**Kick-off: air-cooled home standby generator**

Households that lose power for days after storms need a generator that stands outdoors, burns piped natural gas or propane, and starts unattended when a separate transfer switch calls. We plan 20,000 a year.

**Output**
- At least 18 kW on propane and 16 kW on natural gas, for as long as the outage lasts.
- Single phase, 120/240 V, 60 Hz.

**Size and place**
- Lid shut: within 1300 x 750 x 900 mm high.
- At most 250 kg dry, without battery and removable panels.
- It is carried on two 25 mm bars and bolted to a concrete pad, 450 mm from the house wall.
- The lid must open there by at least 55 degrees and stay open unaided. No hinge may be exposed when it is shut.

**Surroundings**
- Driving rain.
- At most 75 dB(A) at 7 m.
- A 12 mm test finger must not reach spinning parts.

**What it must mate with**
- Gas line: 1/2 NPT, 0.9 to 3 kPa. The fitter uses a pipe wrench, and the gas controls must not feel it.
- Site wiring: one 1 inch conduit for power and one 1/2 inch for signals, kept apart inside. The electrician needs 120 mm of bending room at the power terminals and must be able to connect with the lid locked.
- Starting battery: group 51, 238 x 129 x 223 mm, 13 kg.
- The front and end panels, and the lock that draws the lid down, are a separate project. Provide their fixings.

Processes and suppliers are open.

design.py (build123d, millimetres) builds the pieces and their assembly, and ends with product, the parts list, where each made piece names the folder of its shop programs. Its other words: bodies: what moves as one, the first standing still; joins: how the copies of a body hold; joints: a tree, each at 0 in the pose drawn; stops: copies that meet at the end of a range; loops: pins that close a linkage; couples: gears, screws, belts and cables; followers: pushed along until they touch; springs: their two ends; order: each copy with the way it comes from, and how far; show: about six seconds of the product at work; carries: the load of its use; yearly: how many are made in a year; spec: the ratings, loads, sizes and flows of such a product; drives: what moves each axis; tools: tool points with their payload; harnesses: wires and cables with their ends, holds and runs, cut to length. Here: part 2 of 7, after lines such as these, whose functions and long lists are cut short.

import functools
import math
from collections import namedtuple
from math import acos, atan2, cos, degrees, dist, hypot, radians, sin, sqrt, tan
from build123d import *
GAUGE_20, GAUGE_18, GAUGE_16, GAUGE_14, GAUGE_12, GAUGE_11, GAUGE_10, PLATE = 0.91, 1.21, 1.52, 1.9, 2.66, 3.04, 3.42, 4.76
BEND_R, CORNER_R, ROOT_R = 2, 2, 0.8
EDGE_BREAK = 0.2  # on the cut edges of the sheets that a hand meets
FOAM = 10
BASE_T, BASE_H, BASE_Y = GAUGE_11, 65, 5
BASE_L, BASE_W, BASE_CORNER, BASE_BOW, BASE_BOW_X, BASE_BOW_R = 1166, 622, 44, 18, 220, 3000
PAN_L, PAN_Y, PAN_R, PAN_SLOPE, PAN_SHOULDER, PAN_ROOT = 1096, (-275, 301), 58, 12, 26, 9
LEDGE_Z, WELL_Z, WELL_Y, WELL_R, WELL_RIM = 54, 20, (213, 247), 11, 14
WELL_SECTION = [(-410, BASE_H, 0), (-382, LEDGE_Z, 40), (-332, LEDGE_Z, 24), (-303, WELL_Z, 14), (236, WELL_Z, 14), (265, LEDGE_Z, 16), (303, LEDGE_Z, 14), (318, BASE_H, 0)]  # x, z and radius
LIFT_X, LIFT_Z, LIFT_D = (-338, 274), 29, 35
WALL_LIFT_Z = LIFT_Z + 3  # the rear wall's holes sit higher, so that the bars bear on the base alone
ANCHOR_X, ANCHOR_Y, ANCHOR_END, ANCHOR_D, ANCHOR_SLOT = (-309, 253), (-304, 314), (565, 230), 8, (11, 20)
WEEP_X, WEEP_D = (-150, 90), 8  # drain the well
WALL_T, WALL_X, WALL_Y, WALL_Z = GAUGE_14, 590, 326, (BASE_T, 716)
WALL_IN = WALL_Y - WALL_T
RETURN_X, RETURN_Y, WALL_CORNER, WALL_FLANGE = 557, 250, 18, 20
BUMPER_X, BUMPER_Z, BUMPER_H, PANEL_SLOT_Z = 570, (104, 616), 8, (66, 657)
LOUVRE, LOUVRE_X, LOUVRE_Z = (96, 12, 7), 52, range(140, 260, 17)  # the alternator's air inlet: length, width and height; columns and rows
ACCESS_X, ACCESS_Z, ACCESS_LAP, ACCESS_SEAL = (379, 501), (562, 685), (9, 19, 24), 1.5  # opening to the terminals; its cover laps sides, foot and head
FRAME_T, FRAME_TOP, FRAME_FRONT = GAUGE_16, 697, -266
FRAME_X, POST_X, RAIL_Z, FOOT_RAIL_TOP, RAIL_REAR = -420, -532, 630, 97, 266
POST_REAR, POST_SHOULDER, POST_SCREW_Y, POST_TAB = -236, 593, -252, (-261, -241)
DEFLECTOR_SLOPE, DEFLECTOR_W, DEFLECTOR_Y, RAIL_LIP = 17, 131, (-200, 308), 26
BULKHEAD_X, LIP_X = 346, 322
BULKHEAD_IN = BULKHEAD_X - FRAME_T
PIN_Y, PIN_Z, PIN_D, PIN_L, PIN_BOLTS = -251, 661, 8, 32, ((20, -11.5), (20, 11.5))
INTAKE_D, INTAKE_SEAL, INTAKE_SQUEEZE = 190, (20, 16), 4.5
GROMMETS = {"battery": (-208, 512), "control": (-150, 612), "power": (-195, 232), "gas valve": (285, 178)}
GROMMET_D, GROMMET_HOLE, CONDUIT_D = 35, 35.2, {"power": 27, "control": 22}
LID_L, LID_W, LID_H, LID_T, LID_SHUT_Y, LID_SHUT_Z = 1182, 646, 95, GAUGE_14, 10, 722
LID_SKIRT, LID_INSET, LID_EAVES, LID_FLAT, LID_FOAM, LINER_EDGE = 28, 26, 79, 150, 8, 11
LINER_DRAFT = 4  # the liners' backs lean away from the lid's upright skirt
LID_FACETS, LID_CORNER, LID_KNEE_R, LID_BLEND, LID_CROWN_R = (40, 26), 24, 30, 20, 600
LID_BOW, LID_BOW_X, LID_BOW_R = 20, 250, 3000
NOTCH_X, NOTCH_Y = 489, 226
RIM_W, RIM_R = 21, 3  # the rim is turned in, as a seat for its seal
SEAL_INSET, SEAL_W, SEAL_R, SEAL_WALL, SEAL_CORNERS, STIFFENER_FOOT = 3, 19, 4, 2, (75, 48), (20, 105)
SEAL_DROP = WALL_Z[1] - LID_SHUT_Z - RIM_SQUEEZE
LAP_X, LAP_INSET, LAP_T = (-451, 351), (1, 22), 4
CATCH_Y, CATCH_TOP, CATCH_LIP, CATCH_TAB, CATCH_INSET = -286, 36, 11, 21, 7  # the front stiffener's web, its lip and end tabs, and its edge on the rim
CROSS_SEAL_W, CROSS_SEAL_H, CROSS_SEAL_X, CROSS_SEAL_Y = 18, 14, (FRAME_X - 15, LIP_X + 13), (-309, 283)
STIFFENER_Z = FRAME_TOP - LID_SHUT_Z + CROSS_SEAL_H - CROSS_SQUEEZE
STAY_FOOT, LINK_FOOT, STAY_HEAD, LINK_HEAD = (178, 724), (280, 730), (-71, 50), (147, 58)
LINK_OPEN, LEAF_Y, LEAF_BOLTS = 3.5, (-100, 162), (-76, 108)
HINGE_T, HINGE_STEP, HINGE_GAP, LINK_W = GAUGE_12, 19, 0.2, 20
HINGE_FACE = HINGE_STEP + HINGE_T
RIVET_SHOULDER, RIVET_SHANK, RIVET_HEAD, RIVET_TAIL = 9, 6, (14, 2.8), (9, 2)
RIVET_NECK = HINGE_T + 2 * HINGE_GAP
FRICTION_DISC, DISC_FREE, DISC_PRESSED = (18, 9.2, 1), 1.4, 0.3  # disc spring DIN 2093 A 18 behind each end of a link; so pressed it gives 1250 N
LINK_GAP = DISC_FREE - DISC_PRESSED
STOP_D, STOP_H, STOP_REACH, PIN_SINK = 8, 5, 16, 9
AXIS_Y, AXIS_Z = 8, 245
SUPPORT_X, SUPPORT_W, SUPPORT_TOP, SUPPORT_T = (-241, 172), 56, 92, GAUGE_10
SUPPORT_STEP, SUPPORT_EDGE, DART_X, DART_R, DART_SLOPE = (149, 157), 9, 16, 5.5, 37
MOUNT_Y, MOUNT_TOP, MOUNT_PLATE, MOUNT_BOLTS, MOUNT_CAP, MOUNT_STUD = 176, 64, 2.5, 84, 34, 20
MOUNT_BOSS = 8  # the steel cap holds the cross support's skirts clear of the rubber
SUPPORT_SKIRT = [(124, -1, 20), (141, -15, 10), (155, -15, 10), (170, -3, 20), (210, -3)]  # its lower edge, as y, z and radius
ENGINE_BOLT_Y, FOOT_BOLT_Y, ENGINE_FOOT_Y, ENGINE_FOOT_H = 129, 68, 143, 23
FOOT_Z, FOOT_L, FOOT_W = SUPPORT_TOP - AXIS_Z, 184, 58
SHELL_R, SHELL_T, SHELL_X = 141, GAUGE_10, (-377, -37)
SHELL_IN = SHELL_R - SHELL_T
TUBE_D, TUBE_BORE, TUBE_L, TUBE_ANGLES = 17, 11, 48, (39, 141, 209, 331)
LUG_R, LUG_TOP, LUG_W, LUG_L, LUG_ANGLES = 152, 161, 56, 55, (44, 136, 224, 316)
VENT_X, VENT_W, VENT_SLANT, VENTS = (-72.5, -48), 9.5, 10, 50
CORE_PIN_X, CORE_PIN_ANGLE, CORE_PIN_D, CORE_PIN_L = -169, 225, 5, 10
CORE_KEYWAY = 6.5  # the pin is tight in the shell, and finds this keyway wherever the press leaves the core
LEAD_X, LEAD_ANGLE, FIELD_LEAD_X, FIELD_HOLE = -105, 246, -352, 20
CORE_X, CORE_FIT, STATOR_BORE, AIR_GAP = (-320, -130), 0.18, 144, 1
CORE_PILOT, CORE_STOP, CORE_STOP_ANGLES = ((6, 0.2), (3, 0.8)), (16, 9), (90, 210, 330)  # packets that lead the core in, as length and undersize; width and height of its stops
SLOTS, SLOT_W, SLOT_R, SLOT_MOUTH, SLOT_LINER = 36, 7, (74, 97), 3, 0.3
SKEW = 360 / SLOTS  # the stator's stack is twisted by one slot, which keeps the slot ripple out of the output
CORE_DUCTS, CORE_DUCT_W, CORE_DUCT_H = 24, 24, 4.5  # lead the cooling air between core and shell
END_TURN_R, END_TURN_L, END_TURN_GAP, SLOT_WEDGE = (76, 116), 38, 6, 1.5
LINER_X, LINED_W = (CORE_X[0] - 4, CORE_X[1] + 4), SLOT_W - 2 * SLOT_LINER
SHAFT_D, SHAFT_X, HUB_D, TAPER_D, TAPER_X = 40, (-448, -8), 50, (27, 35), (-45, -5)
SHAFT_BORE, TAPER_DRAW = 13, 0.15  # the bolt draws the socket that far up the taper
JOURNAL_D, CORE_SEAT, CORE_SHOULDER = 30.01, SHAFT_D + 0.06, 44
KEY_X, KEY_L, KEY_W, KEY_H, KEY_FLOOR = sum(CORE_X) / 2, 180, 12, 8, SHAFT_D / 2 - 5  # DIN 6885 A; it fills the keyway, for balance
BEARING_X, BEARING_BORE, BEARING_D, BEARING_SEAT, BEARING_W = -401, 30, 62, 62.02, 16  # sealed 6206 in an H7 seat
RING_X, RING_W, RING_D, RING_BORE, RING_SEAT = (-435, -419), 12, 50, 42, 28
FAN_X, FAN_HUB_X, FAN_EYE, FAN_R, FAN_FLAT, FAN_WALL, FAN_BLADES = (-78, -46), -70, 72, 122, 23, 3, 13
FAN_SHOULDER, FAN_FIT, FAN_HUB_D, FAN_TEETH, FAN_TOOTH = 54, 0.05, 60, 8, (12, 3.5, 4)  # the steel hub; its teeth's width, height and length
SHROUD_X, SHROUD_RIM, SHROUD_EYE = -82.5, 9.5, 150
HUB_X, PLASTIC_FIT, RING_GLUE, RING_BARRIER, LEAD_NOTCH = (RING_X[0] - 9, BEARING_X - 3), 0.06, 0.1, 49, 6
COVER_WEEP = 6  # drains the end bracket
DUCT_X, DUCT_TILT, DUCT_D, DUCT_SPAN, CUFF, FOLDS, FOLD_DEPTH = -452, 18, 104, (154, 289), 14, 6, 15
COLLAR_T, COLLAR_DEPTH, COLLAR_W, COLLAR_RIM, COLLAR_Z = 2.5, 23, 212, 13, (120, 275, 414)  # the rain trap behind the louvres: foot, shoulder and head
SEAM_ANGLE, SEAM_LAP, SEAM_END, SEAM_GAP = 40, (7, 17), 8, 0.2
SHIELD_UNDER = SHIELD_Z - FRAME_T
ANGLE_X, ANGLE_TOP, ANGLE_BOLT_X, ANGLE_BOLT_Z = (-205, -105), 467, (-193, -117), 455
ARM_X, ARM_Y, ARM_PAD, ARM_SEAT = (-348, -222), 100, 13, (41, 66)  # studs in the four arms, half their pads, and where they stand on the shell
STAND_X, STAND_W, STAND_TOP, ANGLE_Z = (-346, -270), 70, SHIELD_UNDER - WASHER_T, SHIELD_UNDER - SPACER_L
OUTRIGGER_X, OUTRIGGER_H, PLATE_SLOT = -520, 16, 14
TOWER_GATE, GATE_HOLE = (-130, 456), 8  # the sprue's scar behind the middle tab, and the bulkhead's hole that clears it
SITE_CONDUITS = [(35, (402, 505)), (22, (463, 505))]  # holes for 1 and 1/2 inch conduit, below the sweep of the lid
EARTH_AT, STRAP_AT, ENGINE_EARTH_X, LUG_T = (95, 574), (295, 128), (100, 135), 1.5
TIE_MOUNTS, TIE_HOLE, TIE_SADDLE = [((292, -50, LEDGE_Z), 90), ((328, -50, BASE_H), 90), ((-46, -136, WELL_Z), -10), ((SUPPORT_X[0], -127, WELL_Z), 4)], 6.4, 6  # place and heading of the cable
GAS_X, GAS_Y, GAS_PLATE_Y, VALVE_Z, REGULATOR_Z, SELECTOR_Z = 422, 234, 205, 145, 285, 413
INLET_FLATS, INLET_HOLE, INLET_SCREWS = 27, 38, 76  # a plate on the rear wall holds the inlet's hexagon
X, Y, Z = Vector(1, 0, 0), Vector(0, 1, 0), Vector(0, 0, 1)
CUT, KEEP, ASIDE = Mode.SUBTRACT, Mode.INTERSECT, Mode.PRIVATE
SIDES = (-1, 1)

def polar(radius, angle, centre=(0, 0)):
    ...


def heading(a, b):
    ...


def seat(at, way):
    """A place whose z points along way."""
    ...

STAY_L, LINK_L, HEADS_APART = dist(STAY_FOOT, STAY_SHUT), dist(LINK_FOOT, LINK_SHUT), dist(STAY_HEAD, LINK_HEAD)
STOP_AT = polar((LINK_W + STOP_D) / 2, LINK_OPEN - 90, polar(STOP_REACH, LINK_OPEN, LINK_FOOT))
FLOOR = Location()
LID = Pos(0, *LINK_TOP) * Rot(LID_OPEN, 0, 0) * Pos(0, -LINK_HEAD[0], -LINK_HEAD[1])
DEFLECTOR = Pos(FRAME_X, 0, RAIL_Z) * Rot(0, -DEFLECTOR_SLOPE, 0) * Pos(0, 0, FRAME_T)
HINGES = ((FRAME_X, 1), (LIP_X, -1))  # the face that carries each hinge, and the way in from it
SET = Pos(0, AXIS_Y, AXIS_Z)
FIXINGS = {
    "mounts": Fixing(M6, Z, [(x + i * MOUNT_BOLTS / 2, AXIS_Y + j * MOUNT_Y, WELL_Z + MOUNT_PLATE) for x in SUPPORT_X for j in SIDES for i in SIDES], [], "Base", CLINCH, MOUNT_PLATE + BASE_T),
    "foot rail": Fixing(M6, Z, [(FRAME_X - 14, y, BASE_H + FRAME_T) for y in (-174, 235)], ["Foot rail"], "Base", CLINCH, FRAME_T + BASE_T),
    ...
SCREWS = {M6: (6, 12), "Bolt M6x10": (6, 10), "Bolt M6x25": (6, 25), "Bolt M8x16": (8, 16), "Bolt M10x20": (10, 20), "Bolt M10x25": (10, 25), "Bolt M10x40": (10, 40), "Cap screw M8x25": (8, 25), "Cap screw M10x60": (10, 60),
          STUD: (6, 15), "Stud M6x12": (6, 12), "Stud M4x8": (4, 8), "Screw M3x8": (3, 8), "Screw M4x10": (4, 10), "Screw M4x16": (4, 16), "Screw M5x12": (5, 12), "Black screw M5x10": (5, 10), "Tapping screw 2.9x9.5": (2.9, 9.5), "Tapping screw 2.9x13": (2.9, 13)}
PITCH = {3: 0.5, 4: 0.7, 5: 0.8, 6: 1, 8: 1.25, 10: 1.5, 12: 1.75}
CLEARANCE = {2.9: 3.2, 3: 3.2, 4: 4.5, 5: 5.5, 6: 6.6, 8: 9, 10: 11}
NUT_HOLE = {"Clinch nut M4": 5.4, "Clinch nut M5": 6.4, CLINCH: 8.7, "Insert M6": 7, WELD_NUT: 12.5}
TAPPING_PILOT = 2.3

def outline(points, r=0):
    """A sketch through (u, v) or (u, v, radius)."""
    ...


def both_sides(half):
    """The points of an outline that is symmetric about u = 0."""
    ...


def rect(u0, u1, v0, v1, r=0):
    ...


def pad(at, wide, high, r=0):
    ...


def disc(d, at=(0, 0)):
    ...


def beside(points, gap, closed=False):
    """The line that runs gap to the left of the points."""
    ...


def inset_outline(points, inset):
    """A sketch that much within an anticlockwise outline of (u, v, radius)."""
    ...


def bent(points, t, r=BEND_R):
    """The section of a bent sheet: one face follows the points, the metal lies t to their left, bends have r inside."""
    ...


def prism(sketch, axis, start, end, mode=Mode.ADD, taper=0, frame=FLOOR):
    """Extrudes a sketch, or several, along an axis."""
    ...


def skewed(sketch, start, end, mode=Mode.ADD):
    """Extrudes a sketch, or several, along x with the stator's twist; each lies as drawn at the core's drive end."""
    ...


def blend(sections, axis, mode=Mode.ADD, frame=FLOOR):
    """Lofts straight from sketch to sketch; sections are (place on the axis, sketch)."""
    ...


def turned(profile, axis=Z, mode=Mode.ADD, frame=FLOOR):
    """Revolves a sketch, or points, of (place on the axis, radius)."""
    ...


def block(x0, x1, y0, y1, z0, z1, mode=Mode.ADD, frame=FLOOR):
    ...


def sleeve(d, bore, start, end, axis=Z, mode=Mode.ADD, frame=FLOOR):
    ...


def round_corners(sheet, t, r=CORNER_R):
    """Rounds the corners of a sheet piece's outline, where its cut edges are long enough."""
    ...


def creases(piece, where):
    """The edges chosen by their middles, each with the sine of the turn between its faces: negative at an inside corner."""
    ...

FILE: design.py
def deburred(sheet, where=lambda x, y, z: True):
    """A sheet piece with its long cut edges broken; screw holes and small notches stay as punched."""
    with BuildPart() as piece:
        add(sheet)
        chamfer([edge for edge, turn in creases(piece, where) if turn > 0.8 and edge.length > (60 if edge.is_closed else 25)], EDGE_BREAK)
    return piece.part


def screw_holes(piece, frame=FLOOR):
    """Cuts the clearance, nut and tapped holes that FIXINGS gives a piece which stands at frame."""
    drills = []
    for fixing in FIXINGS.values():
        d, length = SCREWS[fixing.screw]
        if piece in fixing.through:
            hole = CLEARANCE[d]
        elif piece == fixing.holder:
            hole = NUT_HOLE.get(fixing.nut, d if d in PITCH else TAPPING_PILOT)
        else:
            continue
        drill = Solid.make_cylinder(hole / 2, length + (3 if d in PITCH else 1), Plane(origin=(0, 0, 0), z_dir=-Z))
        drills += [frame.inverse() * fixing.frame * seat(at, fixing.way) * drill for at in fixing.points]
    add(drills, mode=CUT)


# ---------------------------------------------------------------- base, wall and frames

def pan_sketch(inset):
    """The foot of the base's pan, bowed at the front like the lid."""
    plan = both_sides([(BASE_BOW_X, PAN_Y[0] - BASE_BOW, BASE_BOW_R), (PAN_L / 2, PAN_Y[0], PAN_R), (PAN_L / 2, PAN_Y[1], PAN_R)])
    return inset_outline(plan, inset)


def well_form(under):
    """The well for the mounts, with a ledge over each lifting bar."""
    beyond = lambda a, b: (*polar(70, heading(b, a), a), 0)
    line = [beyond(*WELL_SECTION[:2]), *WELL_SECTION[1:-1], beyond(*WELL_SECTION[:-3:-1])]
    floor, rim = zip(WELL_Y, (WELL_Z, BASE_H), (0, 0))
    with BuildPart() as form:
        prism(inset_outline(line, -under), Y, -BASE_W, BASE_W)
        prism(Pos(AXIS_Y, 0) * inset_outline(both_sides([floor, beyond(rim, floor)]), -under), X, -BASE_L, BASE_L, KEEP)
        fillet(form.edges().filter_by(lambda e: abs(e.center().Y - AXIS_Y) > 1 and e.bounding_box().min.Z < BASE_H), WELL_R + under)
    return form.part


def base_form(under):
    """All that lies below the base's top face, or below a face that much under it."""
    slope, foot, top = tan(radians(PAN_SLOPE)), BASE_T - under, BASE_H - under
    with BuildPart() as form:
        prism(pad((0, BASE_Y), BASE_L + 60, BASE_W + 60), Z, -5, foot)
        prism(pan_sketch(foot * slope + under * hypot(1, slope)), Z, foot, top, taper=PAN_SLOPE)
        fillet(form.edges().group_by(Axis.Z)[-1], PAN_SHOULDER - under)
        fillet(form.faces().filter_by(Plane.XY).sort_by(Axis.Z)[1].inner_wires().edges(), PAN_ROOT + under)
        add(well_form(under), mode=CUT)
        fillet(form.faces().filter_by(Plane.XY).sort_by(Axis.Z)[-1].inner_wires().edges(), WELL_RIM - under)
    return form.part


def anchor_holes():
    sides = [disc(ANCHOR_D, (x, y)) for x in ANCHOR_X for y in ANCHOR_Y]
    return sides + [pad((i * ANCHOR_END[0], BASE_Y + j * ANCHOR_END[1]), *ANCHOR_SLOT, ANCHOR_SLOT[0] / 2) for i in SIDES for j in SIDES]


def weep_holes():
    return [disc(WEEP_D, (x, BASE_Y)) for x in WEEP_X]


def tie_holes():
    return [disc(TIE_HOLE, at[:2]) for at, _ in TIE_MOUNTS]


def make_base():
    end, front, rear = BASE_L / 2, BASE_Y - BASE_W / 2, BASE_Y + BASE_W / 2
    with BuildPart() as base:
        add(base_form(0))
        add(base_form(BASE_T), mode=CUT)
        rim = [(BASE_BOW_X, front - BASE_BOW, BASE_BOW_R), (end - BASE_CORNER, front), (end, front + BASE_CORNER), (end, rear - BASE_CORNER), (end - BASE_CORNER, WALL_Y)]
        prism(outline(both_sides(rim), 25), Z, -1, BASE_H + 1, KEEP)
        for s, y in zip(SIDES, PAN_Y):
            prism([disc(LIFT_D, (x, LIFT_Z)) for x in LIFT_X], Y, y - s * 22, y + s * 30, CUT)
        prism(anchor_holes() + weep_holes() + tie_holes(), Z, -1, BASE_H + 1, CUT)
        screw_holes("Base")
    return deburred(base.part, lambda x, y, z: z < BASE_T + 1)


def folded_wall():
    low, top = WALL_Z
    fold, flange, mitre = top - BEND_R - WALL_T, WALL_X - WALL_FLANGE - 2, (WALL_X - WALL_FLANGE, WALL_Y - WALL_FLANGE)
    with BuildPart() as wall:
        prism(bent(both_sides([(RETURN_X, RETURN_Y), (WALL_X, RETURN_Y), (WALL_X, WALL_Y - WALL_CORNER), (WALL_X - WALL_CORNER, WALL_Y)]), WALL_T), Z, low, fold - 2)
        prism(bent([(WALL_Y, fold - 5), (WALL_Y, top), (mitre[1], top)], WALL_T), X, -flange, flange)
        prism(outline(both_sides([(flange, mitre[1]), (flange + 9, mitre[1] + 9), (flange, WALL_Y - 5)])), Z, top - WALL_T, top)
        for s in SIDES:
            prism(rect(s * RETURN_X, s * (WALL_X - 5), fold - 8, top, 2), Y, RETURN_Y, RETURN_Y + WALL_T)
            prism(bent([(s * WALL_X, fold - 5), (s * WALL_X, top), (s * mitre[0], top)], s * WALL_T), Y, RETURN_Y + 5, mitre[1] - 2)
            prism(rect(-9, 9, fold - 8, top, 2), Y, -WALL_T, 0, frame=Pos(s * (WALL_X - WALL_CORNER / 2), WALL_Y - WALL_CORNER / 2, 0) * Rot(0, 0, -s * 45))
            prism(outline([(s * (mitre[0] + x), mitre[1] + y - 2) for x, y in ((0, 0), (9, 9), (WALL_FLANGE - 5, 0))]), Z, top - WALL_T, top)
        prism([pad((s * (BUMPER_X + 2), z), 9, 19, 4.5) for s in SIDES for z in PANEL_SLOT_Z], Y, RETURN_Y - 1, RETURN_Y + 3, CUT)  # for the end panels' pins
        openings = [disc(COVER_WEEP, (DUCT_X + s * LOUVRE_X, COLLAR_Z[0] + COLLAR_T + 1.5)) for s in SIDES]  # drain the rain trap
        openings += [disc(INLET_HOLE, (GAS_X, VALVE_Z)), *[disc(*entry) for entry in SITE_CONDUITS], rect(*ACCESS_X, *ACCESS_Z, 5)]  # gas pipe, conduits and terminals
        openings += [disc(LIFT_D, (x, WALL_LIFT_Z)) for x in LIFT_X] + inlet_pin_holes()  # lifting bars, and the inlet plate's pins
        prism([*openings, disc(7, (501, 482))], Y, WALL_IN - 1, WALL_Y + 1, CUT)
        screw_holes("Rear wall")
    return wall.part


def louvre_places():
    return [(DUCT_X + s * LOUVRE_X, z) for s in SIDES for z in LOUVRE_Z]


def make_rear_wall():
    long, wide, high = LOUVRE
    with BuildPart() as hood:  # open below
        prism(outline([(0, -wide / 2), (high, -wide / 2), (0, wide / 2)]), X, -long / 2, long / 2)
        prism(outline(both_sides([(long / 2, 0), (long / 2 - high, high)])), Z, -wide, wide, KEEP)
    with BuildPart() as wall:
        add(deburred(folded_wall()))
        for face, mode in ((WALL_Y, Mode.ADD), (WALL_IN, CUT)):
            add([Pos(x, face, z) * hood.part for x, z in louvre_places()], mode=mode)
    return wall.part


def access_sketch():
    side, foot, head = ACCESS_LAP
    return rect(ACCESS_X[0] - side, ACCESS_X[1] + side, ACCESS_Z[0] - foot, ACCESS_Z[1] + head, 5)


def make_access_cover():
    # Comes off from outside, with the lid shut, to wire the set; no cable passes it
    with BuildPart() as cover:
        prism(access_sketch(), Y, WALL_Y + ACCESS_SEAL, WALL_Y + ACCESS_SEAL + WALL_T)
        screw_holes("Access cover")
    return cover.part


def make_access_gasket():
    with BuildPart() as gasket:
        prism(access_sketch(), Y, WALL_Y, WALL_Y + ACCESS_SEAL + 0.5)
        prism(rect(*ACCESS_X, *ACCESS_Z, 5), Y, WALL_Y, WALL_Y + 2 * ACCESS_SEAL, CUT)
        screw_holes("Access gasket")
    return gasket.part


def make_wall_liner():
    left, right, top = WALL_CORNER + 2 - WALL_X, BULKHEAD_IN - FOAM - 1, WALL_Z[1] - 5
    roof = [(FRAME_X + 0.5, top), (FRAME_X + 0.5, RAIL_Z), (-532, 596), (-532, 576), (left, 576)]  # under the deflector
    with BuildPart() as liner:
        prism(outline([(left, 102), (FRAME_X + 5, 102), (FRAME_X + 5, 70), (right, 70), (right, 668), (LIP_X - 2, 668), (LIP_X - 2, top), *roof], 1), Y, WALL_IN - FOAM, WALL_IN)
        prism(collar_sketch(-COLLAR_RIM - 1), Y, WALL_IN - FOAM, WALL_IN, CUT)
        prism(rect(left - 1, FRAME_X + 5, BASE_H, COLLAR_Z[1] + 30), Y, WALL_IN - FOAM, WALL_IN, CUT)
    return liner.part


def make_bumper():
    floor = BUMPER_H - 3
    with BuildPart() as bumper:
        turned([(0, 2.85), (floor, 2.75), (floor, 5.5, 0.6), (BUMPER_H, 5.6), (BUMPER_H, 8.3, 1), (0, 8.5)])
        turned([(0, 4.6), (3, 4.7, 0.5), (3, 6.4, 0.5), (0, 6.5)], mode=CUT)
    return bumper.part


def folded_left_frame():
    t, fold = FRAME_T, BEND_R + FRAME_T
    front, rear, low, top = FRAME_FRONT + fold, WALL_IN - fold, RAIL_Z + fold, FRAME_TOP - fold
    with BuildPart() as frame:
        prism(outline([(front + 1, BASE_H + 1), (POST_REAR, BASE_H + 1), (POST_REAR, low, 3), (rear - 1, low), (rear - 1, top - 1), (front + 1, top - 1)]), X, FRAME_X - t, FRAME_X)
        prism(bent([(FRAME_X, front + 2), (FRAME_X, FRAME_FRONT), (POST_X, FRAME_FRONT), (POST_X, FRAME_FRONT + 24)], -t), Z, BASE_H + 1, 687)
        prism(outline([(POST_X - 1, POST_SHOULDER), (POST_X + fold + 1, POST_SHOULDER), (-445, 688), (POST_X - 1, 688)]), Y, FRAME_FRONT - 1, FRAME_FRONT + 25, CUT)
        prism(bent([(FRAME_X, top - 2), (FRAME_X, FRAME_TOP), (-502, FRAME_TOP)], t), Y, front + 1, 312)
        prism(outline([(-443, front), (-468, POST_REAR), (-468, 274), (-498, 307), (-498, 313), (-510, 313), (-510, front)]), Z, top, FRAME_TOP + 1, CUT)
        prism(bent([(FRAME_X, low + 2), (FRAME_X, RAIL_Z), polar(-RAIL_LIP, DEFLECTOR_SLOPE, (FRAME_X, RAIL_Z))], -t), Y, POST_REAR + 6, DEFLECTOR_Y[1])
        prism(bent([(FRAME_X, rear - 2), (FRAME_X, WALL_IN), (FRAME_X - 34, WALL_IN)], t), Z, low, top - 1)
        round_corners(frame, t)
        prism(pad((-447, 120), 10, 52, 1), Y, FRAME_FRONT - 1, FRAME_FRONT + 3, CUT)  # for the end panel's tab
        screw_holes("Left frame")
    return frame.part


def make_left_frame():
    return deburred(folded_left_frame())


def folded_deflector():
    """Roofs the exhaust bay; z = 0 lies on the lip of the frame's rail."""
    t, (front, rear) = GAUGE_18, DEFLECTOR_Y
    post = POST_X + FRAME_T
    knee = (post - DEFLECTOR.position.X) / cos(radians(DEFLECTOR_SLOPE))
    with BuildPart() as deflector:
        prism(outline([(-7, POST_TAB[0]), (-7, rear), (-DEFLECTOR_W, rear, 10), (-DEFLECTOR_W, front), (knee + 6, front), (knee + 6, POST_TAB[0])]), Z, 0, t)
        prism(bent([(knee + 8, t), (knee, t), polar(25, -90 - DEFLECTOR_SLOPE, (knee, t))], t), Y, *POST_TAB, frame=Pos(t * tan(radians(DEFLECTOR_SLOPE)), 0, 0))
        prism(bent([(rear - 2, 0), (WALL_IN, 0), (WALL_IN, 26)], t), X, -110, -50)
        round_corners(deflector, t)
        screw_holes("Deflector", DEFLECTOR)
    return deflector.part


def make_deflector():
    return deburred(folded_deflector())


def folded_foot_rail():
    """A channel, open above, with a gusset for the post."""
    t, face, far, top = FRAME_T, FRAME_X + FRAME_T, POST_X + FRAME_T, FOOT_RAIL_TOP
    fold = BEND_R + t + 1
    with BuildPart() as rail:
        prism(outline([(-260, BASE_H + fold), (WALL_IN - fold, BASE_H + fold), (WALL_IN - fold, top), (-162, top, 3), (-242, 180, 6), (-260, 180, 6)]), X, FRAME_X, face)
        prism(bent([(face, BASE_H + 8), (face, BASE_H), (FRAME_X - 10, BASE_H)], -t), Y, POST_REAR + 6, RAIL_REAR)
        prism(bent([(FRAME_X - 8, BASE_H), (far, BASE_H), (far, top - 7)], -t), Y, POST_TAB[0], RAIL_REAR)
        prism(bent([(face, WALL_IN - 8), (face, WALL_IN), (FRAME_X - 32, WALL_IN)], t), Z, BASE_H + fold, top)
        round_corners(rail, t)
        screw_holes("Foot rail")
    return rail.part


def make_foot_rail():
    return deburred(folded_foot_rail())


def folded_bulkhead():
    t, fold = FRAME_T, BEND_R + FRAME_T + 1
    with BuildPart() as bulkhead:
        front, rear, low, top = FRAME_FRONT + fold, WALL_IN - fold, BASE_H + fold, FRAME_TOP - fold
        block(BULKHEAD_IN, BULKHEAD_X, front, rear, low, top)
        prism(bent([(BULKHEAD_X, front + 2), (BULKHEAD_X, FRAME_FRONT), (LIP_X - 14, FRAME_FRONT)], -t), Z, low, top)
        hook = [(LIP_X, top), (LIP_X, 94), (LIP_X - 7, 94), (LIP_X - 7, 107, 2), (LIP_X - 13, 107, 2), (LIP_X - 13, 85, 5), (LIP_X, 85), (LIP_X + 14, low)]  # for the front panel
        prism(outline([*hook, (LIP_X - 20, low), (LIP_X - 20, top)]), Y, FRAME_FRONT - 1, FRAME_FRONT + 2, CUT)
        block(LIP_X, BULKHEAD_X - fold, FRAME_FRONT, FRAME_FRONT + t, top - 1, FRAME_TOP)
        prism(bent([(BULKHEAD_X, top - 2), (BULKHEAD_X, FRAME_TOP), (LIP_X, FRAME_TOP), (LIP_X, 672)], t), Y, front, 312)
        block(LIP_X - 1, LIP_X + fold, front, 135, 670, FRAME_TOP + 1, CUT)
        prism(bent([(BULKHEAD_IN, low + 2), (BULKHEAD_IN, BASE_H), (BULKHEAD_X + 28, BASE_H)], t), Y, -235, 258)
        prism(bent([(BULKHEAD_IN, rear - 2), (BULKHEAD_IN, WALL_IN), (BULKHEAD_X + 28, WALL_IN)], -t), Z, low, top)
        round_corners(bulkhead, t)
        prism([disc(INTAKE_D, (AXIS_Y, AXIS_Z)), disc(GATE_HOLE, TOWER_GATE), *[disc(GROMMET_HOLE, at) for at in (*GROMMETS.values(), (GAS_Y, SELECTOR_Z))]], X, BULKHEAD_IN - 1, BULKHEAD_X + 1, CUT)
        screw_holes("Bulkhead")
    return bulkhead.part


def make_bulkhead():
    return deburred(folded_bulkhead())


def make_bulkhead_liner():
    with BuildPart() as liner:
        prism(rect(FRAME_FRONT + 4, WALL_Y - 4, BASE_H + 3, FRAME_TOP - 5, 1), X, BULKHEAD_IN - FOAM, BULKHEAD_IN)
        prism([disc(INTAKE_D + 2 * INTAKE_SEAL[0] + 2, (AXIS_Y, AXIS_Z)), *[disc(43, at) for at in (*GROMMETS.values(), (GAS_Y, SELECTOR_Z))]], X, BULKHEAD_IN - FOAM, BULKHEAD_IN, CUT)
        prism(pad((STRAP_AT[0], STRAP_AT[1] - 17), 28, 62, 10), X, BULKHEAD_IN - FOAM, BULKHEAD_IN, CUT)  # bares the steel for the earth strap
    return liner.part


def make_intake_seal():
    # Foam ring, which the blower housing presses
    with BuildPart() as seal:
        sleeve(INTAKE_D + 2 * INTAKE_SEAL[0], INTAKE_D, BULKHEAD_IN - INTAKE_SEAL[1], BULKHEAD_IN, X)
    return seal.part


def make_pin_plate():
    with BuildPart() as plate:
        prism(rect(-11, 31, -21, 21, 3), X, 0, GAUGE_11)
        prism([disc(RIVET_SHANK), *[disc(CLEARANCE[6], at) for at in PIN_BOLTS]], X, 0, GAUGE_11, CUT)
        turned([(0, 0), (0, PIN_SINK / 2), (PIN_SINK / 2, 0)], X, CUT)
    return plate.part


def make_panel_pin():
    """As set: its tail is upset flush into the plate's countersink."""
    tip, shank = GAUGE_11 + PIN_L, RIVET_SHANK / 2
    with BuildPart() as pin:
        turned([(0, 0), (0, PIN_SINK / 2), (PIN_SINK / 2 - shank, shank), (GAUGE_11, shank), (GAUGE_11, PIN_D / 2, 0.2), (tip, PIN_D / 2, 1), (tip, 0)])
    return pin.part


# ---------------------------------------------------------------- lid and hinges

def lid_section(under):
    """Rim, knee, eaves and crown of the lid as (inset, z), that much under its outer face."""
    return beside([(0, 0), (0, LID_SKIRT), (LID_INSET, LID_EAVES), (LID_W / 2 - LID_FLAT, LID_H), (LID_W / 2, LID_H)], -under)[:4]


LID_PLAN = both_sides([(LID_BOW_X, -LID_W / 2 - LID_BOW, LID_BOW_R), *[(LID_L / 2, s * LID_W / 2, r) for s, r in zip(SIDES, SEAL_CORNERS)]])  # with the radii that the rim seal follows


def lid_ring(inset, under):
    """The lid's plan, bowed at the front; the facets of its corners keep their width up the slope."""
    plan = beside(LID_PLAN, inset - under, closed=True)
    facets = [(*polar(facet, heading(plan[i], plan[i + s]), plan[i]), LID_CORNER) for i, facet in enumerate(LID_FACETS, 1) for s in SIDES]
    return inset_outline(both_sides([(*plan[0], LID_BOW_R), *facets]), under)


@functools.cache
def lid_form(under):
    (rim, _), (_, knee), eaves, crown = lid_section(under)
    half = LID_W / 2
    edge = eaves[1] - (eaves[0] + LID_BOW) * tan(radians(heading(eaves, crown)))
    with BuildPart() as form:
        blend([(z, lid_ring(rim + max(z - knee, 0) * LID_INSET / (LID_EAVES - LID_SKIRT), under)) for z in (0, knee, crown[1] + 1)], Z)
        prism(outline(both_sides([(half + LID_BOW + 1, -1), (half + LID_BOW, edge), (half - crown[0], crown[1], LID_CROWN_R - under)])), X, -LID_L, LID_L, KEEP)
        fillet(form.edges().filter_by(lambda e: e.bounding_box().min.Z > knee + 1), LID_BLEND - under)
        fillet(form.edges().filter_by(lambda e: abs(e.center().Z - knee) < 1e-3), LID_KNEE_R - under)
    return form.part


def lid_notches():
    """One near each end of the lid's front."""
    return [pad((s * NOTCH_X, 0), 16, 8, 2) for s in SIDES]


def end_notches():
    return [pad((s * NOTCH_Y, 0), 8, 8, 3) for s in SIDES]


def notch_lid():
    """Cuts the notches that drain the rim outside its seal."""
    prism(lid_notches(), Y, -LID_W / 2 - LID_BOW, -LID_W / 2, CUT)
    for s in SIDES:
        prism(end_notches(), X, s * (LID_L / 2 - 6), s * LID_L, CUT)


def rimmed_form(under):
    with BuildPart() as form:
        add(lid_form(under))
        block(-LID_L, LID_L, -LID_W, LID_W, under, 2 * LID_H, KEEP)
        fillet(form.edges().group_by(Axis.Z)[0], RIM_R + LID_T - under)
    return form.part


def make_lid():
    with BuildPart() as lid:
        add(rimmed_form(0))
        add(rimmed_form(LID_T), mode=CUT)
        prism(inset_outline(LID_PLAN, RIM_W), Z, 0, LID_T, CUT)
        notch_lid()
    return lid.part


def lid_liner_plan(bay):
    """What a bay's liner covers of the lid."""
    foot = lambda x: pad((x, 0), 2 * STIFFENER_FOOT[0] + 2, 2 * STIFFENER_FOOT[1] + 2, 3)
    if bay == "left":
        return (rect(-LID_L, FRAME_X - 2, -LID_W, LID_W) - foot(FRAME_X)).face()
    if bay == "middle":
        return (rect(FRAME_X + 0.5, LIP_X - 0.5, -300, LID_W) - foot(LIP_X)).face()
    return (rect(LIP_X + 2, LID_L, -LID_W, LID_W) - [rect(364, 534, 66, 260, 3), rect(557, LID_L, -125, 170, 3)]).faces().sort_by(SortBy.AREA)[-1]


@functools.cache
def liner_form():
    """All that lies below the liners' backs."""
    inset = lambda z: LID_T + 0.1 + (z - LINER_EDGE) * tan(radians(LINER_DRAFT))
    with BuildPart() as form:
        add(lid_form(LID_T))
        blend([(z, lid_ring(inset(z), LID_T)) for z in (LINER_EDGE, LID_H)], Z, KEEP)
    return form.part


def lid_liner(bay):
    with BuildPart() as liner:
        add(liner_form())
        add(lid_form(LID_T + LID_FOAM), mode=CUT)
        prism(lid_liner_plan(bay), Z, LINER_EDGE, LID_H, KEEP)
    return liner.part


def make_left_lid_liner():
    return lid_liner("left")


def make_middle_lid_liner():
    return lid_liner("middle")


def make_right_lid_liner():
    return lid_liner("right")


def stiffener(name, x, way, flange):
    """A web across the lid, with a foot on its crown and a flange for the seal that points along way."""
    t = GAUGE_18
    (rim, _), (_, knee), (inset, eaves), (_, crown) = lid_section(LID_T)
    half, (front, heel), rear = LID_W / 2 - rim - 3, CROSS_SEAL_Y, LID_W / 2 - RIM_W - 3
    with BuildPart() as part:
        prism(bent([(x + way * flange, STIFFENER_Z), (x, STIFFENER_Z), *[(x - dx, crown - t * (way > 0)) for dx in (0, STIFFENER_FOOT[0])]], -way * t), Y, -half, half)
        roof = both_sides([(half - inset - 6, eaves - 4), (STIFFENER_FOOT[1], crown - 5), (STIFFENER_FOOT[1], crown)])
        prism(outline([(rear, knee), *roof, (front, knee), (front, STIFFENER_Z), (heel, STIFFENER_Z), (heel, 12), (rear, 12)]), X, x - 50, x + 50, KEEP)
        round_corners(part, t)
        screw_holes(name, LID)
    return part.part


def make_left_stiffener():
    return stiffener("Left stiffener", FRAME_X, -1, 24)


def make_right_stiffener():
    return stiffener("Right stiffener", LIP_X, 1, 22)


def make_front_stiffener():
    """The channel that the front panel's lock catches: it lies on the lid's rim, and its end tabs are welded to the side stiffeners."""
    t, fold = GAUGE_18, BEND_R + GAUGE_18 + 1
    edge = beside(front_line(FRAME_X - 1, LIP_X + 1), CATCH_INSET)
    with BuildPart() as part:
        prism(bent([(-LID_W, LID_T), (CATCH_Y, LID_T), (CATCH_Y, CATCH_TOP), (CATCH_Y - CATCH_LIP, CATCH_TOP)], t), X, FRAME_X + fold, LIP_X - fold)
        prism(outline([*edge, (LIP_X, 0), (FRAME_X, 0)]), Z, 0, CATCH_TOP, KEEP)
        for x, way in HINGES:
            prism(bent([(x + way * 2 * fold, CATCH_Y), (x, CATCH_Y), (x, CATCH_Y - CATCH_TAB)], way * t), Z, LID_T + fold, CATCH_TOP - fold)
        round_corners(part, t)
    return part.part


def seal_band(outer, inner):
    return (inset_outline(LID_PLAN, outer) - inset_outline(LID_PLAN, inner)).faces()


def make_rim_seal():
    """A hollow profile of EPDM sponge, stuck flat under the turned-in rim; its ends butt at the rear."""
    def ring(wall):
        with BuildPart() as form:
            prism(seal_band(SEAL_INSET + wall, SEAL_INSET + SEAL_W - wall), Z, SEAL_DROP + wall, -wall)
            fillet(form.edges().filter_by(Plane.XY), SEAL_R - wall)
        return form.part

    with BuildPart() as seal:
        add(ring(0))
        add(ring(SEAL_WALL), mode=CUT)
        block(-SEAM_GAP / 2, SEAM_GAP / 2, 0, LID_W, SEAL_DROP, 0, CUT)
    return seal.part


def front_line(left, right):
    """A stretch of the lid's bowed front."""
    rise = LID_BOW / (LID_L / 2 - LID_BOW_X)
    return [(x, -LID_W / 2 - LID_BOW + rise * (abs(x) - LID_BOW_X)) for x in (left, -LID_BOW_X, LID_BOW_X, right)]

def make_front_seal():
    """A strip under the rim seal, which bears on the front panel."""
    with BuildPart() as seal:
        prism(seal_band(*LAP_INSET), Z, SEAL_DROP - LAP_T, SEAL_DROP)
        prism(outline([*beside(front_line(*LAP_X), -2 * SEAL_W), *beside(front_line(*LAP_X), 2 * SEAL_W)[::-1]]), Z, SEAL_DROP - LAP_T, SEAL_DROP, KEEP)
    return seal.part


def make_cross_seal():
    """A strip of closed-cell sponge."""
    with BuildPart() as seal:
        prism(rect(-CROSS_SEAL_W / 2, CROSS_SEAL_W / 2, *CROSS_SEAL_Y), Z, -CROSS_SEAL_H, 0)
    return seal.part


def hinge_foot(name, x, way):
    front, rear, low, step, ear = 146, 304, 673, 705, 166
    with BuildPart() as foot:
        prism(bent([(x, low), (x, step), (x + way * HINGE_STEP, step), (x + way * HINGE_STEP, 742)], -way * HINGE_T, 2.5), Y, ear, rear)
        prism(bent([(x, low), (x, step), (x + way * HINGE_FACE, step)], -way * HINGE_T, 2.5), Y, front, ear)
        prism(outline([(front, low, 3), (rear, low, 3), (rear, 742, 6), (ear, 736, 6), (ear, step + 1), (front, step + 1)]), X, x - 30, x + 30, KEEP)
        prism(rect(x + way * 13, x + way * 30, ear - 3, ear, 1.5), Z, step - HINGE_T, step, CUT)  # bend relief
        round_corners(foot, HINGE_T)
        prism([disc(RIVET_SHANK, at) for at in (STAY_FOOT, LINK_FOOT, STOP_AT)], X, x + way * (HINGE_STEP - 1), x + way * 30, CUT)
        prism(disc(5.5, (x + way * 13.5, front + 8.5)), Z, step - HINGE_T, step, CUT)
        screw_holes(name)
    return foot.part


def hinge_leaf(name, x, way):
    with BuildPart() as leaf:
        prism(bent([(x, 5), (x, 34), (x + way * HINGE_STEP, 34), (x + way * HINGE_STEP, 70)], -way * HINGE_T, 2.5), Y, *LEAF_Y)
        prism(outline([(LEAF_Y[0], 5), (LEAF_Y[1], 5), (LEAF_Y[1], 70), (LEAF_Y[0], 62)], 5), X, x - 30, x + 30, KEEP)
        prism([disc(RIVET_SHANK, at) for at in (STAY_HEAD, LINK_HEAD)], X, x + way * (HINGE_STEP - 1), x + way * 30, CUT)
        screw_holes(name, LID)
    return leaf.part


def hinge_bar(length, way, flange):
    """A link along y from its foot pivot; the stays have a flange on the upper edge."""
    half = LINK_W / 2
    with BuildPart() as bar:
        prism(rect(-half, length + half, -half, half, 4 if flange else half), X, 0, way * HINGE_T)
        if flange:
            prism(bent([(0, half - 5), (0, half + 5.2), (way * flange, half + 5.2)], -way * HINGE_T, 2.5), Y, -6, length + 6)
        prism([disc(RIVET_SHOULDER + 0.15, (y, 0)) for y in (0, length)], X, 0, way * HINGE_T, CUT)
    return bar.part


def make_left_hinge_foot():
    return hinge_foot("Left hinge foot", *HINGES[0])


def make_right_hinge_foot():
    return hinge_foot("Right hinge foot", *HINGES[1])


def make_left_hinge_leaf():
    return hinge_leaf("Left hinge leaf", *HINGES[0])


def make_right_hinge_leaf():
    return hinge_leaf("Right hinge leaf", *HINGES[1])


def make_left_stay():
    return hinge_bar(STAY_L, 1, 17)


def make_right_stay():
    return hinge_bar(STAY_L, -1, 17)


def make_hinge_link():
    return hinge_bar(LINK_L, 1, 0)


def riveted_end():
    """The upset tail and the shank that fills a hinge bracket, whose face is z = 0."""
    wide, high = RIVET_TAIL
    return [(-HINGE_T - high, 0), (-HINGE_T - high, wide / 2, 1), (-HINGE_T, wide / 2), (-HINGE_T, RIVET_SHANK / 2), (0, RIVET_SHANK / 2)]


def shoulder_rivet(neck):
    head, top = RIVET_HEAD[0] / 2, neck + RIVET_HEAD[1]
    with BuildPart() as rivet:
        turned([*riveted_end(), (0, RIVET_SHOULDER / 2, 0.3), (neck, RIVET_SHOULDER / 2, 0.2), (neck, head, 0.4), (top, head, 1.5), (top, 0)])
    return rivet.part


def make_hinge_rivet():
    return shoulder_rivet(RIVET_NECK)


def make_link_rivet():
    return shoulder_rivet(LINK_GAP + HINGE_T)


def make_disc_spring():
    d, bore, t = FRICTION_DISC
    with BuildPart() as spring:
        turned([(0, bore / 2), (t, bore / 2), (LINK_GAP, d / 2), (LINK_GAP - t, d / 2)])
    return spring.part


def make_stop_pin():
    with BuildPart() as pin:
        turned([*riveted_end(), (0, STOP_D / 2, 0.3), (STOP_H, STOP_D / 2, 0.5), (STOP_H, 0)])
    return pin.part


# ---------------------------------------------------------------- mounts and alternator

def make_rubber_mount():
    high = MOUNT_TOP - WELL_Z - MOUNT_BOSS
    with BuildPart() as mount:
        turned([(MOUNT_PLATE, 0), (MOUNT_PLATE, 27), (high - 2, 22.5, 4), (high, MOUNT_CAP / 2), (high, 0)])
    return mount.part


def make_mount_plate():
    with BuildPart() as plate:
        prism(outline([(0, -30, 28), (MOUNT_BOLTS / 2 + 32, 0, 12), (0, 30, 28), (-MOUNT_BOLTS / 2 - 32, 0, 12)]), Z, 0, MOUNT_PLATE)
        prism([disc(7, (s * MOUNT_BOLTS / 2, 0)) for s in SIDES], Z, 0, MOUNT_PLATE, CUT)
    return plate.part


def make_mount_stud():
    high = MOUNT_TOP - WELL_Z
    with BuildPart() as stud:
        turned([(high - MOUNT_BOSS, 0), (high - MOUNT_BOSS, MOUNT_CAP / 2), (high, MOUNT_CAP / 2), (high, 4), (high + MOUNT_STUD - 1, 4), (high + MOUNT_STUD, 3), (high + MOUNT_STUD, 0)])
    return stud.part


def support_form(under):
    """All that lies below a cross support's top face, or that much under it; z = 0 lies on the mounts."""
    high, nose, (knee, heel) = SUPPORT_TOP - MOUNT_TOP, MOUNT_Y + SUPPORT_W / 2, SUPPORT_STEP
    tip, heel, knee, _ = beside([(nose + 1, SUPPORT_T), (heel, SUPPORT_T), (knee, high), (0, high)], under)
    with BuildPart() as form:
        prism(outline(both_sides([(nose + 1, -high), tip, (*heel, 5 + under), (*knee, 12 - under)])), X, -SUPPORT_W, SUPPORT_W)
        prism(pad((0, 0), SUPPORT_W - 2 * under, 2 * (nose - under), SUPPORT_W / 2 - 1 - under), Z, -high, high, KEEP)
        fillet(form.edges().filter_by(lambda e: e.bounding_box().min.Z > -1 and (abs(e.center().X) > 1 or abs(e.center().Y) > MOUNT_Y)), SUPPORT_EDGE - under)
        darts = [inset_outline([(s * DART_X + x, z, r) for x, z, r in both_sides([(9.5, -14, 0), (0, 21, DART_R)])], under) for s in SIDES]
        for turn in (0, 180):
            prism(darts, Y, 0, 45, frame=Rot(0, 0, turn) * Pos(0, SUPPORT_STEP[0] - 6, 19) * Rot(-DART_SLOPE, 0, 0))
    return form.part


def support_holes():
    """In the top, for either foot, and in the ends."""
    return [disc(CLEARANCE[10], (0, s * y)) for s in SIDES for y in (FOOT_BOLT_Y, (FOOT_BOLT_Y + ENGINE_BOLT_Y) / 2, ENGINE_BOLT_Y)], [disc(CLEARANCE[8], (0, s * MOUNT_Y)) for s in SIDES]


def make_cross_support():
    """A pressed channel whose ends step down on to the mounts, with two darts in each step."""
    high = SUPPORT_TOP - MOUNT_TOP
    with BuildPart() as support:
        add(support_form(0))
        add(support_form(SUPPORT_T), mode=CUT)
        prism(outline(both_sides([*SUPPORT_SKIRT, (SUPPORT_SKIRT[-1][0], high + 1)])), X, -SUPPORT_W, SUPPORT_W, KEEP)
        for holes in support_holes():
            prism(holes, Z, -1, high, CUT)
    return support.part


def round_shaft(angle):
    """The frame whose z points away from the shaft at an angle from +y toward +z."""
    return Rot(angle - 90, 0, 0)


def shell_openings():
    """Vents, lead holes and the hole of the core's pin, each with its angle round the shaft; the seam has no vents."""
    vent = outline([(x, -s * VENT_SLANT / 2 + side * VENT_W / 2) for x, s in zip(VENT_X, SIDES) for side in SIDES[::s]], 1.5)
    vents = [(vent, 360 * i / VENTS) for i in range(VENTS) if abs(360 * i / VENTS - TUBE_ANGLES[0]) > 6]
    return [*vents, (disc(GROMMET_HOLE, (LEAD_X, 0)), LEAD_ANGLE), (disc(FIELD_HOLE, (FIELD_LEAD_X, 0)), 180), (disc(CORE_PIN_D, (CORE_PIN_X, 0)), CORE_PIN_ANGLE)]


def make_stator_shell():
    with BuildPart() as shell:
        sleeve(2 * SHELL_R, 2 * SHELL_IN, *SHELL_X, X, frame=round_shaft(TUBE_ANGLES[0] + 180))
        add([prism(sketch, Z, SHELL_IN - 3, SHELL_R + 1, ASIDE, frame=round_shaft(a)) for sketch, a in shell_openings()], mode=CUT)
    return shell.part


def make_bolt_tube():
    with BuildPart() as tube:
        sleeve(TUBE_D, TUBE_BORE, -TUBE_L, 0, X)
    return tube.part


def make_core_stop():
    # Welded into the shell; the core is pressed home against three of them
    wide, high = CORE_STOP
    with BuildPart() as stop:
        prism(rect(-wide / 2, wide / 2, SHELL_IN - high, SHELL_R + 5, 2), X, CORE_X[1], CORE_X[1] + GAUGE_10)
        prism(disc(2 * SHELL_IN), X, CORE_X[1], CORE_X[1] + GAUGE_10, KEEP)
    return stop.part


def make_shell_lug():
    """Stands on top of the shell, its back flush with the shell's end at x = 0."""
    half, r = LUG_W / 2, 3.5
    flat = half - GAUGE_10 - r
    with BuildPart() as lug:
        prism(bent([(LUG_L, half), (0, half), (0, -half), (LUG_L, -half)], GAUGE_10, r), Z, sqrt(SHELL_R**2 - (half - GAUGE_10) ** 2), LUG_TOP)
        chamfer(lug.edges().filter_by(Axis.Y).group_by(Axis.X)[-1].group_by(Axis.Z)[-1], 10)
        block(0, GAUGE_10 + r + 1, -half, half, 0, sqrt(SHELL_R**2 - (flat - 1) ** 2), CUT)
        prism([disc(2 * SHELL_R), disc(CLEARANCE[8], (0, LUG_R))], X, 0, GAUGE_10, CUT)
    return lug.part


def saddle(half, z, t):
    """The section of a channel whose legs end on the shell."""
    way = 1 if z > 0 else -1
    tip = way * sqrt(SHELL_R**2 - (half - t) ** 2)
    return bent([(half, tip), (half, z), (-half, z), (-half, tip)], way * t, 3.5)


def make_alternator_foot():
    """A box whose four sides end on the shell."""
    t, fold, x = GAUGE_10, GAUGE_10 + 3.5 + 1, SUPPORT_X[0]
    with BuildPart() as foot:
        prism(bent([(x + dx, z) for dx, z in both_sides([(FOOT_W / 2, FOOT_Z + 36), (FOOT_W / 2, FOOT_Z)])], -t, 3.5), Y, -FOOT_L / 2, FOOT_L / 2)
        prism(outline(both_sides([(FOOT_L / 2 - y, FOOT_Z + z) for y, z in ((fold, 0), (fold, fold), (t, 2 * fold), (t, 36))])), X, x - FOOT_W, x + FOOT_W, KEEP)
        prism(disc(2 * SHELL_R), X, x - FOOT_W, x + FOOT_W, CUT)
        prism(saddle(FOOT_L / 2, FOOT_Z, t), X, x + fold - FOOT_W / 2, x + FOOT_W / 2 - fold)
        screw_holes("Alternator foot", SET)
    return foot.part


def shroud_section():
    return bent([(SHROUD_X, 0), (SHROUD_X, SHELL_IN), (SHROUD_X + SHROUD_RIM, SHELL_IN)], -GAUGE_18, 3.5)


def make_fan_shroud():
    # Leads the air from the windings into the fan's eye, and shuts the fan off from the lead hole
    with BuildPart() as shroud:
        turned(shroud_section(), X)
        prism(disc(SHROUD_EYE), X, SHROUD_X, SHROUD_X + SHROUD_RIM, CUT)
    return shroud.part


def shell_stand(name, top, span, tip=None):
    # Channel on top of the shell, which may reach on to a tip with shallower legs
    with BuildPart() as stand:
        prism(saddle(STAND_W / 2, top - AXIS_Z, GAUGE_12), X, tip or span[0], span[1])
        if tip:
            prism(rect(tip - 10, span[0], 0, top - AXIS_Z - OUTRIGGER_H, 8), Y, -STAND_W, STAND_W, CUT)
        round_corners(stand, GAUGE_12)
        screw_holes(name, SET)
    return stand.part


def make_shield_stand():
    return shell_stand("Shield stand", STAND_TOP, STAND_X, OUTRIGGER_X)


def make_muffler_stand():
    return shell_stand("Muffler stand", ANGLE_Z, ANGLE_X)


def make_shield_arm():
    # Welded across the shell; its pad takes a stud near the heat shield's edge, at x = 0
    t, top, tip, (root, toe) = GAUGE_12, SHIELD_UNDER - AXIS_Z, ARM_Y + ARM_PAD, ARM_SEAT
    web, fold = -ARM_PAD - t - 1, top - t - 4.5
    with BuildPart() as arm:
        prism(outline([(root, 0), (toe, 0), (toe, sqrt(SHELL_R**2 - toe**2) + 6, 5), (tip, fold - 10, 5), (tip, fold), (root, fold, 5)]), X, web, web + t)
        prism(disc(2 * SHELL_R), X, web, web + t, CUT)
        prism(bent([(web, fold), (web, top), (ARM_PAD, top)], -t, 3.5), Y, ARM_Y - ARM_PAD, tip)
        round_corners(arm, t)
        prism(disc(CLEARANCE[8], (0, ARM_Y)), Z, top - t, top, CUT)  # wide for the scatter of the welds
    return arm.part


def slot_sketches(wide, r0, r1, r=0):
    """A shape in every slot, with the radius r at its bottom."""
    return [Rot(0, 0, 360 * i / SLOTS) * outline([(r0, -wide / 2), (r1, -wide / 2, r), (r1, wide / 2, r), (r0, wide / 2)]) for i in range(SLOTS)]


def make_stator_core():
    duct = (rect(SLOT_R[1], SHELL_R, -CORE_DUCT_W / 2, CORE_DUCT_W / 2) - disc(2 * (SHELL_IN - CORE_DUCT_H))).face()
    slots = [(slot + mouth).face() for slot, mouth in zip(slot_sketches(SLOT_W, *SLOT_R, SLOT_W / 2), slot_sketches(SLOT_MOUTH, STATOR_BORE / 2 - 1, SLOT_R[0]))]
    pin_angle = CORE_PIN_ANGLE + SKEW * (CORE_X[1] - CORE_PIN_X) / (CORE_X[1] - CORE_X[0])
    duct_angles = [360 * (i + 0.5) / CORE_DUCTS for i in range(CORE_DUCTS)]
    ducts = [Rot(0, 0, a) * duct for a in duct_angles if abs(a - pin_angle) > 180 / CORE_DUCTS]  # the keyway takes the place of one
    with BuildPart() as core:
        sleeve(2 * SHELL_IN + CORE_FIT, STATOR_BORE, *CORE_X, X)
        for long, under in CORE_PILOT:
            sleeve(2 * SHELL_R, 2 * SHELL_IN + CORE_FIT - under, CORE_X[1] - long, CORE_X[1], X, CUT)
        skewed(ducts + slots, *LINER_X, CUT)
        skewed(Rot(0, 0, pin_angle) * pad((SHELL_R, 0), 2 * CORE_PIN_L + 4, CORE_KEYWAY, 1), *LINER_X, CUT)  # keyway for the pin
    return core.part


def make_slot_liner():
    # Drawn straight, as it is folded; in the slot the paper takes the stack's twist, as its thin wedge does
    half, (r0, r1) = SLOT_W / 2, SLOT_R
    with BuildPart() as liner:
        prism(bent([(r0, -half), (r1, -half), (r1, half), (r0, half)], SLOT_LINER, half - SLOT_LINER), X, *LINER_X)
    return liner.part


def make_slot_wedge():
    # Shuts a slot over its coil sides
    with BuildPart() as wedge:
        prism(rect(SLOT_R[0], SLOT_R[0] + SLOT_WEDGE, -LINED_W / 2, LINED_W / 2), X, *LINER_X)
    return wedge.part


def make_stator_winding():
    # Two 120 V windings of 28 turns in 28 slots and the auxiliary winding of 28 turns in the other 8, drawn as the room that they fill
    with BuildPart() as winding:
        for x, way in zip(CORE_X, SIDES):
            near, far = x + way * END_TURN_GAP, x + way * (END_TURN_GAP + END_TURN_L)
            turned([(near, END_TURN_R[0]), (far, END_TURN_R[0], 10), (far, END_TURN_R[1], 8), (near, END_TURN_R[1], 4)], X)
        skewed(slot_sketches(LINED_W, SLOT_R[0] + SLOT_WEDGE, SLOT_R[1] - SLOT_LINER, LINED_W / 2), CORE_X[0] - END_TURN_GAP, CORE_X[1] + END_TURN_GAP)
    return winding.part


def shaft_outside():
    """As (x, radius) from the tail: seats of slip rings, bearing, core and fan."""
    (end, nose), shoulder = SHAFT_X, BEARING_X + BEARING_W
    ring, journal, core, hub = RING_SEAT / 2, JOURNAL_D / 2, CORE_SEAT / 2, HUB_D / 2
    return [(end, ring - 1), (end + 1, ring), (HUB_X[1], ring), (HUB_X[1], journal - 0.3), (BEARING_X - 1, journal), (shoulder, journal), (shoulder, 18), (CORE_X[0] - 32, 18), (CORE_X[0] - 28, core),
            (CORE_X[1], core), (CORE_X[1], CORE_SHOULDER / 2), (CORE_X[1] + 48, CORE_SHOULDER / 2), (CORE_X[1] + 54, FAN_SHOULDER / 2), (FAN_HUB_X, FAN_SHOULDER / 2), (FAN_HUB_X, hub), (nose - 1, hub), (nose, hub - 1)]


def shaft_taper():
    """The socket for the crankshaft's taper of 1 in 5, from its mouth."""
    cone = lambda x: (TAPER_D[0] + (TAPER_D[1] - TAPER_D[0]) * (x - TAPER_X[0]) / (TAPER_X[1] - TAPER_X[0])) / 2
    return [(x, cone(x - TAPER_DRAW)) for x in (SHAFT_X[1], TAPER_X[0] - 4)]


def key_sketch():
    return pad((0, 0), KEY_L, KEY_W, KEY_W / 2)
